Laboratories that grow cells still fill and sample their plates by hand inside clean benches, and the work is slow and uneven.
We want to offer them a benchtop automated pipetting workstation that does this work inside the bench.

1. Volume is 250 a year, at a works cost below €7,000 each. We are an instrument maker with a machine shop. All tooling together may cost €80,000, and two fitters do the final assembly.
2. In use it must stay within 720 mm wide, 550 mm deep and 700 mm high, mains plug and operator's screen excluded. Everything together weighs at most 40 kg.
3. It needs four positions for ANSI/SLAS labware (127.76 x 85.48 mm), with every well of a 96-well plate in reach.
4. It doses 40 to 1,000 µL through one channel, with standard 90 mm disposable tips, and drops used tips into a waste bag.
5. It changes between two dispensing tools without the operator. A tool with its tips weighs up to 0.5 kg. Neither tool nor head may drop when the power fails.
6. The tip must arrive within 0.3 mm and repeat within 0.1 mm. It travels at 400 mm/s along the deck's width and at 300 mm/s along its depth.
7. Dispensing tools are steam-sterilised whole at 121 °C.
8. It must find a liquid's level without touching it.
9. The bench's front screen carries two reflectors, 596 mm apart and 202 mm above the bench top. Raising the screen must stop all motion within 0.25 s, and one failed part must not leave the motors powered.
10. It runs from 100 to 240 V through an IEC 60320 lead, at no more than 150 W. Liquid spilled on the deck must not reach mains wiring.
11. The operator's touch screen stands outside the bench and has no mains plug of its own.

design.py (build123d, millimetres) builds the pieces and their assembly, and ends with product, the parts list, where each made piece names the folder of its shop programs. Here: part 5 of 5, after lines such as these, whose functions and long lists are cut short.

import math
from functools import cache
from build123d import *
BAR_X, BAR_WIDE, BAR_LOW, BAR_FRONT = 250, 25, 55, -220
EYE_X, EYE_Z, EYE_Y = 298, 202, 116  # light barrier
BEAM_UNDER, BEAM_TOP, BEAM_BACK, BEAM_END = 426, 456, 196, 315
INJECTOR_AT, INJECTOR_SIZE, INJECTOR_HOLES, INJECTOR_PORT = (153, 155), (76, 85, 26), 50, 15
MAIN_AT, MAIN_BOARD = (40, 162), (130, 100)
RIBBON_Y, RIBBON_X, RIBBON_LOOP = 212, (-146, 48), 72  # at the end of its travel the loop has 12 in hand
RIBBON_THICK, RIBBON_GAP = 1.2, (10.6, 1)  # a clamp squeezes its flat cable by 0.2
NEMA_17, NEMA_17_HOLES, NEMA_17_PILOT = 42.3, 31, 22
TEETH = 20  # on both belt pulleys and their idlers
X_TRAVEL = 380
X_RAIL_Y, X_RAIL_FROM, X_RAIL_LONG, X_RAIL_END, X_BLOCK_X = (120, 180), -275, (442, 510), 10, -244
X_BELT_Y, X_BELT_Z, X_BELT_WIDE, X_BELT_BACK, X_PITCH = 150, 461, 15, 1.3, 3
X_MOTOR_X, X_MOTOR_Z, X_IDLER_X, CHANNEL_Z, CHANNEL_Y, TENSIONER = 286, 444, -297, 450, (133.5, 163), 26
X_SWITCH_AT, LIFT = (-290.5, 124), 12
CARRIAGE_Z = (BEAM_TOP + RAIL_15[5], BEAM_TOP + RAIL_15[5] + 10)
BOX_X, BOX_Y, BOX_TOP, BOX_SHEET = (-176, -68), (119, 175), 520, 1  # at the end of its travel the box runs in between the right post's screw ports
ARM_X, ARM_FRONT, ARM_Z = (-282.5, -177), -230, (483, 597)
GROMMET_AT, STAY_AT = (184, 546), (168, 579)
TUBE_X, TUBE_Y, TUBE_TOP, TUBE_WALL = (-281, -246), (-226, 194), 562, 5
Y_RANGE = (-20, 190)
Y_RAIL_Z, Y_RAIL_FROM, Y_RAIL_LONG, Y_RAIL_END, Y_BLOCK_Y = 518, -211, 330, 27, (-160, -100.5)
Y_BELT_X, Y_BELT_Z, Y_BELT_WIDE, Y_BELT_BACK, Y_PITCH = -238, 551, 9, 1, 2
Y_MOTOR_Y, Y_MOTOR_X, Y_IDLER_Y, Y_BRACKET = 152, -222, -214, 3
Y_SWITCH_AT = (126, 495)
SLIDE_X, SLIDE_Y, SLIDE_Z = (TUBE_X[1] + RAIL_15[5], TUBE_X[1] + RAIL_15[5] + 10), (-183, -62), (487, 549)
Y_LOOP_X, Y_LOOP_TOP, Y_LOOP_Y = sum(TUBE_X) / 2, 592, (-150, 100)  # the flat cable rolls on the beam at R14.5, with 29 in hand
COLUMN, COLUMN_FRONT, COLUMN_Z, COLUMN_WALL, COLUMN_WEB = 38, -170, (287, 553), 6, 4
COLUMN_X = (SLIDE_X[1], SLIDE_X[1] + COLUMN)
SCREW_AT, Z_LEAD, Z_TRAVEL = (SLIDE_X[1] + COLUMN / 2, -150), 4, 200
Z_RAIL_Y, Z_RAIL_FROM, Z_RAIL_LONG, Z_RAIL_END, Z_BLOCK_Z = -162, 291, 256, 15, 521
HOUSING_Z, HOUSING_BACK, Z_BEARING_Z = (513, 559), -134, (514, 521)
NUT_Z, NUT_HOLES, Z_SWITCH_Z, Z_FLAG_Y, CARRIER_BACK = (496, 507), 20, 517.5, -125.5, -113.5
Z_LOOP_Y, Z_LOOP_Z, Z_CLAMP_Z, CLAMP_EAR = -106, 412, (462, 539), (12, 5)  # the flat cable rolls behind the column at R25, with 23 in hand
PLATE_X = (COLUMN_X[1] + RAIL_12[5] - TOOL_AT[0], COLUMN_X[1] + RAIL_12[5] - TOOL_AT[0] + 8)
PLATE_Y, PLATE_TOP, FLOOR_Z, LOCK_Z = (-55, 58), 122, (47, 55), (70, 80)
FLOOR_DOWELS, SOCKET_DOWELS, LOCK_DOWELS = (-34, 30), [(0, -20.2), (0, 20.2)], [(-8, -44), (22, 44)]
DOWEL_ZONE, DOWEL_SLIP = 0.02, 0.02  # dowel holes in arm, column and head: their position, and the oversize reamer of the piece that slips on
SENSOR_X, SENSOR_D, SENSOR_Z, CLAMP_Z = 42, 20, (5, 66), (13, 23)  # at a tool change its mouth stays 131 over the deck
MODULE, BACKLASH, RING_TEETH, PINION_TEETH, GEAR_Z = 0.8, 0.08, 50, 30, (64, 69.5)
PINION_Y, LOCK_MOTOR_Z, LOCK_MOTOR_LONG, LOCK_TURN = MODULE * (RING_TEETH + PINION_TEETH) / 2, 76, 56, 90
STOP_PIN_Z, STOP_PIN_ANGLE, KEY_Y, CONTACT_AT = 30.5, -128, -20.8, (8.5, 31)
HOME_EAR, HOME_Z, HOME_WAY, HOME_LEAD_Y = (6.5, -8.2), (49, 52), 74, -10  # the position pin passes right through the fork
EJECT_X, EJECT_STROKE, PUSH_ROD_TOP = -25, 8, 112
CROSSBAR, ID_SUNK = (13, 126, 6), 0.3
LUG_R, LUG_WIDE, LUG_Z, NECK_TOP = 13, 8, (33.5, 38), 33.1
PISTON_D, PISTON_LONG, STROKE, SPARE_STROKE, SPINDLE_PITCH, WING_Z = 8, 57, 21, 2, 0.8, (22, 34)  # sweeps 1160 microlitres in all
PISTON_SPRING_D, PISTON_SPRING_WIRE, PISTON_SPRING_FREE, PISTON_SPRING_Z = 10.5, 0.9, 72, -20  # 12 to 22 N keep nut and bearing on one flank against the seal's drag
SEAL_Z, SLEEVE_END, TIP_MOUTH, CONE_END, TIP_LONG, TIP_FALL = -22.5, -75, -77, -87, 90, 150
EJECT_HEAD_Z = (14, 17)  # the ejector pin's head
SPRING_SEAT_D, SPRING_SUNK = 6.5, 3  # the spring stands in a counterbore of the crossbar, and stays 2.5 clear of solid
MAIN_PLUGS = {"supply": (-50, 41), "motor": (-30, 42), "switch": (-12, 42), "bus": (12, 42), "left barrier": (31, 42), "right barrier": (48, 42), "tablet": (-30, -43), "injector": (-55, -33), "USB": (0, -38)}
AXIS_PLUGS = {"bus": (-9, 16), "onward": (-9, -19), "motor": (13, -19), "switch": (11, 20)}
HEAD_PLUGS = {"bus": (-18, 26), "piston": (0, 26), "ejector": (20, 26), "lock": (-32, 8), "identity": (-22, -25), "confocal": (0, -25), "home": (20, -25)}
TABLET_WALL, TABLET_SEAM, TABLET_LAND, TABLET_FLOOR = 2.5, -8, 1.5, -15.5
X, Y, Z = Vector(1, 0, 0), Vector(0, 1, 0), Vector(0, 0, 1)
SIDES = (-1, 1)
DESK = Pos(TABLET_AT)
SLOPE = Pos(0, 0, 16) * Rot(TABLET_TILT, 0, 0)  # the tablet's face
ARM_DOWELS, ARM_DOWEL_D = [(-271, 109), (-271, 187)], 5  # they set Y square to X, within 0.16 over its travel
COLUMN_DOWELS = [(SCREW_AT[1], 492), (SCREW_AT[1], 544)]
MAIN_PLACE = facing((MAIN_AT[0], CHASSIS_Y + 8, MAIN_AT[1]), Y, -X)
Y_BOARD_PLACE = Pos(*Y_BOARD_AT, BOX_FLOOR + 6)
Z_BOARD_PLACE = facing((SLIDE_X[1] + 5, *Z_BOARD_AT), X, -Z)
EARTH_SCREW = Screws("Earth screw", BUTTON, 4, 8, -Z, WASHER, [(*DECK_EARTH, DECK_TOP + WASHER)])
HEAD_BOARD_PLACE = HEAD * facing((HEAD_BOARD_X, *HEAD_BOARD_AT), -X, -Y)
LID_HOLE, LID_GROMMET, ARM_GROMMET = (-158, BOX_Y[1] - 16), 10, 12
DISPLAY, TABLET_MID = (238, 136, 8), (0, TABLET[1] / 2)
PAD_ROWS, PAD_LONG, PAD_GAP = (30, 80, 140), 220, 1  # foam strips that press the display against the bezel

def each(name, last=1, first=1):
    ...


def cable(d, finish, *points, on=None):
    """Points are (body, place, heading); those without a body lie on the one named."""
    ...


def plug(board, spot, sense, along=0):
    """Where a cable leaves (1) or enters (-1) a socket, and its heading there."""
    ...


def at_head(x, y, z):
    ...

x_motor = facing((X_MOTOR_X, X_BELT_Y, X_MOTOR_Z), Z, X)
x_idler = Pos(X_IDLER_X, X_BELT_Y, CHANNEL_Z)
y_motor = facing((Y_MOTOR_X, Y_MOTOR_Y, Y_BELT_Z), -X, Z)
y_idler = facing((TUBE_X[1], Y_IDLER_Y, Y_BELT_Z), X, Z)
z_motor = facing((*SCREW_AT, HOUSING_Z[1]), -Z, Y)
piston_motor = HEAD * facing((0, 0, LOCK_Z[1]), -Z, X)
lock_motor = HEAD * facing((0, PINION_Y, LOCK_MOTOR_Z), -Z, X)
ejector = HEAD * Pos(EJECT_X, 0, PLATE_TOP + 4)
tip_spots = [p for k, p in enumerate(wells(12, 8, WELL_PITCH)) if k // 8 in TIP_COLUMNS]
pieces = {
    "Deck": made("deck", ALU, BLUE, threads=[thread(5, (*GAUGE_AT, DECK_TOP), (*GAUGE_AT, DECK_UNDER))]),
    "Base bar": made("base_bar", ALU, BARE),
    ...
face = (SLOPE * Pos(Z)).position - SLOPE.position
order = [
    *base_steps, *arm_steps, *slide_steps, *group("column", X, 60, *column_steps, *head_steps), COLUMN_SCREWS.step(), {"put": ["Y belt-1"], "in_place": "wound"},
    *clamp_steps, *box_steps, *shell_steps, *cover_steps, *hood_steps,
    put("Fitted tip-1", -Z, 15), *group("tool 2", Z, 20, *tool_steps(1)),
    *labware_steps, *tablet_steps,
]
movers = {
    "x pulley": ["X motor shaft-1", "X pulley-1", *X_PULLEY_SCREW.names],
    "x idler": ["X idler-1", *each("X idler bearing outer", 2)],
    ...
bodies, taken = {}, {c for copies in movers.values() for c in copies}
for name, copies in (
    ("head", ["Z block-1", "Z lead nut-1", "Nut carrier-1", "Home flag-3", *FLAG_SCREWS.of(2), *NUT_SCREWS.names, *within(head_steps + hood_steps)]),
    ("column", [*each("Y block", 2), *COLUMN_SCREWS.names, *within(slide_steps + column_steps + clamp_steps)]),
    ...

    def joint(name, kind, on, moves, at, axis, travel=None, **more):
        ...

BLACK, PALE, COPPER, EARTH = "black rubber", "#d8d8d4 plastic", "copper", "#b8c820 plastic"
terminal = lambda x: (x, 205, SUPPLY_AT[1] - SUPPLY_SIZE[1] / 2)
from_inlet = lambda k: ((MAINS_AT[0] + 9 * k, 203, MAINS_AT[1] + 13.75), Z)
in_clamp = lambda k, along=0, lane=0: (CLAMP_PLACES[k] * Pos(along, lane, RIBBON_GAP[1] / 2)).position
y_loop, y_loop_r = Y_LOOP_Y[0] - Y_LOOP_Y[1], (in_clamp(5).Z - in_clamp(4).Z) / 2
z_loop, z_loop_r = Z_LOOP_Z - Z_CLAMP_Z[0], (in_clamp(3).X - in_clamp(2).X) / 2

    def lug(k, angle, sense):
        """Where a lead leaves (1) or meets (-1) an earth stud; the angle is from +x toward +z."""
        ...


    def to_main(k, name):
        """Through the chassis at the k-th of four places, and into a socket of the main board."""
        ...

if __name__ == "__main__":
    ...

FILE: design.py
    def ribbon(lane):  # its eight leads are one cable
        """One lead of the flat cable: up the tower, round the rolling loop in the slot, and into the carriage box."""
        (tab, fixed), y, low, high = RIBBON_X, RIBBON_Y + lane, in_clamp(0).Z, in_clamp(1).Z
        r, rise = (high - low) / 2, fixed - 20
        return cable(
            RIBBON_THICK, COPPER, plug(MAIN_PLACE, MAIN_PLUGS["bus"], 1, 1.6 * lane), ((rise - 1.4 * lane, 214, 222), Z), ((rise, y, 300), Z), ((rise, y, CHANNEL_Z - 2), Z), ((rise + 7, y, low + 2), X),
            (in_clamp(0, -5, lane), X), (in_clamp(0, 5, lane), X), ((RIBBON_LOOP, y, low), X), ((RIBBON_LOOP + r, y, low + r), Z), ((RIBBON_LOOP, y, high), -X),
            *[("arm", spot, way) for spot, way in (
                (in_clamp(1, 5, lane), -X), (in_clamp(1, -5, lane), -X), ((tab - lane, RIBBON_Y - 12, high + 1), (0, -1, 0.3)), ((tab + 1 - 1.2 * lane, BOX_Y[1] + 2, 511), (0.2, -1, 0.6)),
                ((tab + 13 - 1.4 * lane, BOX_Y[1] - 8, 516), (1, -0.6, 0)), plug(Y_BOARD_PLACE, AXIS_PLUGS["bus"], -1, -1.6 * lane))], on="frame",
        )

    def into_arm(name, u, v):
        """From a socket of the box's board through both grommets; u and v give its place in them."""
        start, up = plug(Y_BOARD_PLACE, AXIS_PLUGS[name], 1)
        x, y = LID_HOLE[0] + u, LID_HOLE[1] + v
        return [
            (start - Z * 3, up), ((start.X - 9, start.Y, 515.5), -X), ((x + 18, y - 8, 503), (-1, 0.6, 0)), ((x, y, BOX_TOP - 4), Z), ((x, y, BOX_TOP + 3), Z),
            ((ARM_X[1] + 3, GROMMET_AT[0] + v, GROMMET_AT[1] + u), -X), ((ARM_X[1] - 5, GROMMET_AT[0] + v, GROMMET_AT[1] + u), -X),
        ]

    def in_head(d, name, *points, along=0):
        return cable(d, BLACK, *[(at_head(*spot), way) for spot, way in points], plug(HEAD_BOARD_PLACE, HEAD_PLUGS[name], -1, along), on="head")

    on_desk = lambda *spot: (DESK * Pos(spot)).position
    network = Vector(MAIN_AT[0] - MAIN_PLUGS["tablet"][0], 203, MAIN_AT[1] - MAIN_BOARD[1] / 2)
    data_in, data_out = [Vector(INJECTOR_AT[0] + s * INJECTOR_PORT, 203, INJECTOR_AT[1] - INJECTOR_SIZE[1] / 2) for s in SIDES]
    cables = [
        cable(2.2, "#7a4a28 plastic", from_inlet(-1), (terminal(-200), Z), on="frame"),  # live
        cable(2.2, "#2860c0 plastic", from_inlet(0), (terminal(-188), Z), on="frame"),  # neutral
        cable(2.2, EARTH, from_inlet(1), ((-164, 201, 167), X), ((-141, 193, 163), (1, -0.4, -0.5)), lug(0, 140, -1), on="frame"),
        cable(2.2, EARTH, lug(1, 110, 1), ((-129, 206, 146), (0, 0.5, 1)), (terminal(-135), Z), on="frame"),
        cable(2.2, EARTH, lug(1, -35, 1), ((-108, 205, 114), Y), ((-106, 228, 128), (0, 0.6, 1)), lug(2, 225, -1), on="frame"),
        cable(2.2, EARTH, lug(1, 50, 1), ((-103, 197, 141), X), ((-88, 187, 146), -Y), ((-84, 140, 154), -Y), ((-78, 110, 146), (0.6, -1, -0.4)), lug(3, 170, -1), on="frame"),
        cable(2.2, EARTH, lug(1, 5, 1), ((-103, 196, 126), X), ((-88, 187, 124), -Y), (EARTH_SCREW.seats[0] + (0, 3.5, 0.4), -Y), on="frame"),
        *[cable(2, colour, (terminal(x), -Z), ((x + 22, 222, z), X), ((55, 229, z + 10), (1, 0, 0.3)), plug(MAIN_PLACE, MAIN_PLUGS["supply"], -1, along), on="frame")
          for colour, x, z, along in (("#c0281e plastic", -100, 164, -2), (BLACK, -88, 168, 2))],  # 24 V
        cable(3, BLACK, plug(MAIN_PLACE, MAIN_PLUGS["injector"], 1), ((97, 217, 144), Z), ((INJECTOR_AT[0] - INJECTOR_SIZE[0] / 2, 207, 162), X), on="frame"),
        cable(4.5, PALE, (network, -Z), ((network + data_in) / 2 - Z * 38, X), (data_in, Z), on="frame"),  # patch lead
        cable(4.5, BLACK, ((X_MOTOR_X, X_BELT_Y, X_MOTOR_Z - 56), -Z), ((BAR_X, 145, 335), -X), ((160, 150, 275), (-1, 0.3, -1)), *to_main(1, "motor"), on="frame"),
        cable(2.5, BLACK, ((X_SWITCH_AT[0] - 3, X_SWITCH_AT[1], BEAM_TOP + LIFT + 2), -X), ((-310, X_SWITCH_AT[1], 452), -Z), ((-305, 135, 380), -Z), ((-BAR_X, 145, 330), X), ((105, 150, 265), (1, 0, -0.3)), *to_main(2, "switch"), on="frame"),
        cable(3, BLACK, ((-EYE_X, EYE_Y + 12.5, EYE_Z), Y), ((-BAR_X, 145, EYE_Z), X), ((105, 148, 235), X), *to_main(3, "left barrier"), on="frame"),
        cable(3, BLACK, ((EYE_X, EYE_Y + 12.5, EYE_Z), Y), ((BAR_X, 145, EYE_Z), -X), ((175, 150, 230), (-1, 0, 0.3)), *to_main(0, "right barrier"), on="frame"),
        *[ribbon(1.27 * (k - 3.5)) for k in range(8)],
        cable(2.8, BLACK, *into_arm("motor", -1.3, -1.4), ((-198, Y_MOTOR_Y + NEMA_17 / 2, 543), -Y), on="arm"),
        cable(2.5, PALE, *into_arm("switch", -1.3, 1.5), ((-215, 186, 520), (-1, 0, -1)), ((-240, 160, Y_SWITCH_AT[1]), -Y), ((TUBE_X[1] + 2, Y_SWITCH_AT[0] + 3, Y_SWITCH_AT[1]), -Y), on="arm"),
        # Both loops are highly flexible flat cable, 10 wide, which is bundled where it passes the grommets. This one rolls on the arm's beam, clear of the belt
        cable(RIBBON_THICK, COPPER, *into_arm("onward", 1.7, 0.3), ((-238, 186, 573), (-1, 0, 0.2)), ((Y_LOOP_X, 160, 568), -Y), (in_clamp(4, 5), -Y), (in_clamp(4, -5), -Y),
              *[("column", spot, way) for spot, way in (
                  (in_clamp(4, y_loop), -Y), (in_clamp(4, y_loop - y_loop_r) + Z * y_loop_r, Z), (in_clamp(4, y_loop) + Z * 2 * y_loop_r, Y), (in_clamp(5, -5), Y), (in_clamp(5, 15), Y),
                  ((-240, -68, 589), (1, 0, -0.2)), ((-190, -73, 548), -Z), plug(Z_BOARD_PLACE, AXIS_PLUGS["bus"], -1))], on="arm"),
        cable(2.8, BLACK, plug(Z_BOARD_PLACE, AXIS_PLUGS["motor"], 1), ((-192, -102, 519), Z), ((-195, -108, 565), Z), ((-198, SCREW_AT[1] + NEMA_17 / 2, 582), -Y), on="column"),
        cable(2.5, BLACK, plug(Z_BOARD_PLACE, AXIS_PLUGS["switch"], 1), ((-196, -82, 510), -Y), ((-198, -112, 516), -Y), ((SCREW_AT[0] + 4, HOUSING_BACK + 11, Z_SWITCH_Z), -Y), on="column"),
        cable(RIBBON_THICK, COPPER, plug(Z_BOARD_PLACE, AXIS_PLUGS["onward"], 1), ((-194, Z_LOOP_Y, 515), -Z), ((-198, Z_LOOP_Y, 493), (-0.5, 0, -1)), (in_clamp(2, 6), -Z),  # rolls behind the column
              (in_clamp(2, z_loop), -Z), (in_clamp(2, z_loop - z_loop_r) + X * z_loop_r, X), (in_clamp(2, z_loop) + X * 2 * z_loop_r, Z),
              ("head", in_clamp(3, -5), Z), ("head", in_clamp(3, 8), Z), ("head", at_head(-25, 56, 140), (1, -0.2, 0.7)), ("head", at_head(15, 32, 150), (1, -0.5, 0)),
              ("head", *plug(HEAD_BOARD_PLACE, HEAD_PLUGS["bus"], -1)), on="column"),
        in_head(2.5, "piston", ((12, 5, LOCK_Z[1] + 34), Z)),
        in_head(2.5, "ejector", ((EJECT_X + 12.5, 0, 145), X)),
        in_head(3, "lock", ((10, PINION_Y, LOCK_MOTOR_Z + LOCK_MOTOR_LONG - 4), X)),
        in_head(2.5, "confocal", ((SENSOR_X - 4, 0, SENSOR_Z[1] - 2), Z), ((SENSOR_X - 7, 0, 77), (-0.3, 0, 1)), ((30, 4, 91), Z)),
        in_head(2.5, "identity", ((CONTACT_AT[0], CONTACT_AT[1] + 6, 30), Y), ((-10, 44, 44), Z), ((-10, 44, 54), Z), ((-18, 46, 72), Z), ((-18, 46, 82), Z), ((15, 46, 99), (1, -0.4, 0))),
        *[in_head(0.9, "home", ((x, HOME_LEAD_Y, HOME_Z[1]), Z), ((x, HOME_LEAD_Y, HOME_WAY - 2.8), Z), ((x, HOME_LEAD_Y - 4.5, HOME_WAY + 1.7), -Y), ((x, -24, HOME_WAY + 1.7), -Y),
                  ((x, -31, LOCK_Z[1] + 4), Z), ((20, -29, 99 - x), (1, 0.3, 0)), along=2 * x) for x in (-1, 0, 1)],
        cable(4.5, "white plastic", ((DESK * SLOPE * Pos(0, 120, -TABLET_WALL - DISPLAY[2])).position, -face), (on_desk(0, 141, 25), Y), (on_desk(0, 156, 25), Y), ((108, -385, 2.4), (-0.5, 1, 0)), ((55, -290, 2.4), (-0.2, 1, 0)),
              ((data_out.X, 165, 2.4), Y), ((data_out.X, data_out.Y, 45), Z), (data_out, Z), on="frame"),
    ]

    floor_mid = sum(FLOOR_Z) / 2
    dowel_holes = {
        "X carriage": [(*spot, sum(CARRIAGE_Z) / 2) for spot in ARM_DOWELS],
        "Arm beam": [(*spot, CARRIAGE_Z[1] + TUBE_WALL / 2) for spot in ARM_DOWELS],
        "Y carriage": [(sum(SLIDE_X) / 2, *spot) for spot in COLUMN_DOWELS],
        "Column": [(COLUMN_X[0] + COLUMN_WALL / 2, *spot) for spot in COLUMN_DOWELS],
        "Head plate": [(sum(PLATE_X) / 2, y, floor_mid) for y in FLOOR_DOWELS],
        "Head floor": [(PLATE_X[1] + 3, y, floor_mid) for y in FLOOR_DOWELS] + [(*spot, floor_mid) for spot in SOCKET_DOWELS],
        "Tool socket": [(*spot, FLOOR_Z[0] - 3) for spot in SOCKET_DOWELS],
    }

    product = {
        "name": "Benchtop pipetting robot with cantilevered XYZ gantry",
        "yearly": 250,
        "pieces": pieces,
        "bodies": {"frame": ["Deck-1"], "arm": bodies["arm"], "column": bodies["column"], "head": bodies["head"], **movers},
        "joins": [
            *[[pin, "Deck-1", "press"] for pin in each("Locating pin", 20) + each("Upright dowel", 2)],
            *[[f"Upright dowel-{k + 2}", f"Upright-{k}", "press"] for k in (1, 2)],
            *[[pin, "X carriage-1", "press"] for pin in each("Arm dowel", 2)],
            *[[part, "Chassis-1", "press"] for part in each("Main standoff", 4) + each("Chassis nut", 2) + each("Earth stud", 2)],
            *[[part, "Box floor-1", "press"] for part in each("Standoff", 4) + each("Box nut", 2)],
            *[[part, "Head bracket-1", "press"] for part in each("Standoff", 8, 5)],
            ["Skirt nut-1", "Left skirt-1", "press"], ["Skirt nut-2", "Right skirt-1", "press"], ["Mains inlet-1", "Inlet bracket-1", "snap"],
            ["Earth stud-3", "Rear cover-1", "press"], ["Panel earth stud-1", "Front panel-1", "press"],
            *[[pin, host, "press"] for name, host in (("Column dowel", "Y carriage-1"), ("Floor dowel", "Head floor-1"), ("Lock plate dowel", "Head floor-1"), ("Socket dowel", "Tool socket-1")) for pin in each(name, 2)],
            *[[f"Cable clamp nut-{2 * k + n}", sheet, "press"] for k, sheet in enumerate(("Slot wall-1", "Box floor-1", "Loop bracket-1")) for n in (1, 2)],
            ["Corner bumper-1", "Left corner-1", "glue"], *[[foot, "Tablet base-1", "glue"] for foot in each("Tablet foot", 4)],
            *[[f"{axis} idler bearing outer-{k}", f"{axis} idler-1", "press"] for axis in "XY" for k in (1, 2)],
            *[[ring, "Z housing-1", "press"] for ring in each("Z bearing outer", 2)],
            ["Arm side-1", "Arm cover-1", "weld"],  # spot welds
            ["Socket key pin-1", "Tool socket-1", "press"], ["Ring stop pin-1", "Lock ring-1", "press"], ["Blade pin-1", "Drive hub-1", "press"],
            ["Sensor tube-1", "Tool socket-1", "clamp"], ["Sensor lens-1", "Sensor tube-1", "glue"], ["Confocal sensor-1", "Sensor tube-1", "glue"],
            # The sleeve's insert is pressed in hot
            *[[f"{a}-{k}", f"{b}-{k}", "press"] for k in (1, 2) for a, b in (("Spindle bearing outer", "Bearing carrier"), ("Piston", "Spindle nut"), ("Sleeve insert", "Ejector sleeve"))],
            *[[f"Position pin-{k}", f"Spindle nut-{k}", "glue"] for k in (1, 2)],  # retaining compound
            *[[f"Ejector pin-{k}", f"Sleeve insert-{k}", "glue"] for k in (1, 2)],  # medium thread lock, for 150 C
            *[["Tool crossbar-2", post, "rests"] for post in ("Parking post-1", "Rear parking post-1")],
            *[[front, end, "weld"] for front in each("Rack front", 2) for end in each("Rack end", 2)],  # TIG, at the corners
            *[[f"Holder {'front' if k % 2 == 0 else 'end'}-{k // 2 + 1}", f"Holder post-{(k + n) % 4 + 1}", "glue"] for k in range(4) for n in (0, 1)],
            *[[f"Locating pin-{20 + k}", f"Holder post-{k}", "press"] for k in range(1, 5)],
            *[[thing, "Deck-1", "rests"] for thing in ["Waste box-1", "Culture plate-1", "Microplate-1", *each("Rack front", 2), *each("Holder post", 4)]],
            ["Bag ring-1", "Waste box-1", "rests"],
            *[[strip, "Tablet display-1", "glue"] for strip in each("Display pad", len(PAD_ROWS))],
            *[[thing, front, "rests"] for thing in each("Tube module", 3) + each("Small reservoir", 2) + ["Large reservoir-1"] for front in each("Rack front", 2)],
            *[[vessel, "Tube module-3", "rests"] for vessel in each("Test tube", 3)],
            *[["Tip tray-1", wall, "rests"] for wall in each("Holder front", 2)],
            *[[tip, "Tip tray-1", "rests"] for tip in each("Tip", len(tip_spots))],
        ],
        "joints": [
            joint("x", "slide", "frame", "arm", (X_BLOCK_X, X_BELT_Y, CARRIAGE_Z[0]), X, (0, X_TRAVEL)),
            joint("x pulley", "hinge", "frame", "x pulley", x_motor.position, Z),
            joint("x idler", "hinge", "frame", "x idler", x_idler.position, Z),
            joint("y", "slide", "arm", "column", (SLIDE_X[0], sum(Y_BLOCK_Y) / 2, Y_RAIL_Z), Y, Y_RANGE),
            joint("y pulley", "hinge", "arm", "y pulley", y_motor.position, X),
            joint("y idler", "hinge", "arm", "y idler", y_idler.position, X),
            joint("z", "slide", "column", "head", (COLUMN_X[1], Z_RAIL_Y, Z_BLOCK_Z), Z, (-Z_TRAVEL, 0)),
            joint("z screw", "hinge", "column", "z screw", z_motor.position, Z),
            joint("lock", "hinge", "head", "lock ring", at_head(0, 0, STOP_PIN_Z), Z, (0, LOCK_TURN)),  # with no tool it runs on for 15 degrees, to the end of its slot
            joint("lock pinion", "hinge", "head", "lock pinion", lock_motor.position, Z),
            joint("piston", "slide", "head", "piston", at_head(0, 0, WING_Z[1]), Z, (-STROKE, SPARE_STROKE)),
            joint("spindle", "hinge", "head", "spindle", at_head(0, 0, LUG_Z[1]), Z),
            joint("blade", "hinge", "head", "blade", piston_motor.position, Z),
            joint("ejector", "slide", "head", "push rod", ejector.position, -Z, (0, EJECT_STROKE)),
            joint("sleeve", "slide", "head", "sleeve", at_head(0, 0, -CROSSBAR[2]), -Z, (0, EJECT_STROKE)),
            joint("tip", "slide", "head", "tip", at_head(0, 0, TIP_MOUTH), -Z, (0, TIP_FALL), comes_out=True, holds_by=["Fitted tip-1", "Cone seal-1"]),
        ],
        "couples": [
            {"follows": "x pulley", "drive": "x", "ratio": 360 / (TEETH * X_PITCH), "between": ["X pulley-1", "X belt clamp-1"], "belt": "X belt-1"},
            {"follows": "x idler", "drive": "x pulley", "between": ["X idler-1", "X pulley-1"], "belt": "X belt-1"},
            {"follows": "y pulley", "drive": "y", "ratio": -360 / (TEETH * Y_PITCH), "between": ["Y pulley-1", "Y belt clamp-1"], "belt": "Y belt-1"},
            {"follows": "y idler", "drive": "y pulley", "between": ["Y idler-1", "Y pulley-1"], "belt": "Y belt-1"},
            {"follows": "z screw", "drive": "z", "ratio": -360 / Z_LEAD, "between": ["Z lead screw-1", "Z lead nut-1"], "unit": True},
            {"follows": "lock pinion", "drive": "lock", "ratio": -RING_TEETH / PINION_TEETH, "between": ["Lock pinion-1", "Lock ring-1"]},
            {"follows": "spindle", "drive": "piston", "ratio": -360 / SPINDLE_PITCH, "between": ["Spindle-1", "Spindle nut-1"]},
            {"follows": "blade", "drive": "spindle", "ratio": 1, "between": ["Drive blade-1", "Tool driver-1"]},
        ],
        "followers": [{"joint": "sleeve", "between": ["Ejector pin-1", "Push rod-1"], "toward": -1}],
        "springs": [
            {"copy": "Ejector spring-1", "from": ["head", list(at_head(EJECT_X, 0, -SPRING_SUNK))], "to": ["sleeve", list(at_head(EJECT_X, 0, EJECT_HEAD_Z[0]))]},
            {"copy": "Piston spring-1", "from": ["head", list(at_head(0, 0, PISTON_SPRING_Z))], "to": ["piston", list(at_head(0, 0, WING_Z[0]))]},
        ],
        "drives": [
            {"joint": "x", "by": ["X motor-1", "X motor shaft-1"], "rated": 70, "peak": 100, "speed": 400},
            {"joint": "y", "by": ["Y motor-1", "Y motor shaft-1"], "rated": 32, "peak": 45, "speed": 300},
            {"joint": "z", "by": ["Z motor-1", "Z motor shaft-1"], "rated": 100, "peak": 160, "speed": 100},
            {"joint": "lock", "by": ["Lock motor-1", "Lock motor shaft-1"], "rated": 0.5, "peak": 0.6, "speed": 60},
            {"joint": "piston", "by": ["Piston motor-1", "Piston motor shaft-1"], "rated": 150, "peak": 250, "speed": 10},
            {"joint": "ejector", "by": ["Ejector motor-1", "Ejector motor rod-1"], "rated": 45, "peak": 50, "speed": 15},
        ],
        "tools": [{"on": "Tool cylinder-1", "at": list(at_head(0, 0, CONE_END)), "payload_kg": 0.5}],
        "tolerances": {name: {"features": [{"at": list(spot), "position": DOWEL_ZONE} for spot in spots]} for name, spots in dowel_holes.items()},
        "cables": cables,
        "order": order,
        "show": [
            {"move": {"x": 220.2, "y": 27.6}, "seconds": 1}, {"move": {"z": -140}, "seconds": 0.9}, {"move": {"piston": -STROKE / 2}, "seconds": 0.5}, {"move": {"z": 0}, "seconds": 0.8},
            {"move": {"x": 294.5, "y": 160}, "seconds": 0.8}, {"move": {"z": -60}, "seconds": 0.5}, {"move": {"piston": -STROKE}, "seconds": 0.5}, {"move": {"z": 0}, "seconds": 0.5}, {"move": {"x": 0, "y": 0}, "seconds": 1.4},
            {"move": {"ejector": SLEEVE_END - TIP_MOUTH}, "seconds": 0.1}, {"move": {"ejector": EJECT_STROKE, "tip": EJECT_STROKE - SLEEVE_END + TIP_MOUTH}, "seconds": 0.3}, {"move": {"ejector": 0, "tip": TIP_FALL, "piston": 0}, "seconds": 0.4},
        ],
        "spec": {"grams": 35700, "volts": 230, "watts": 150},
    }
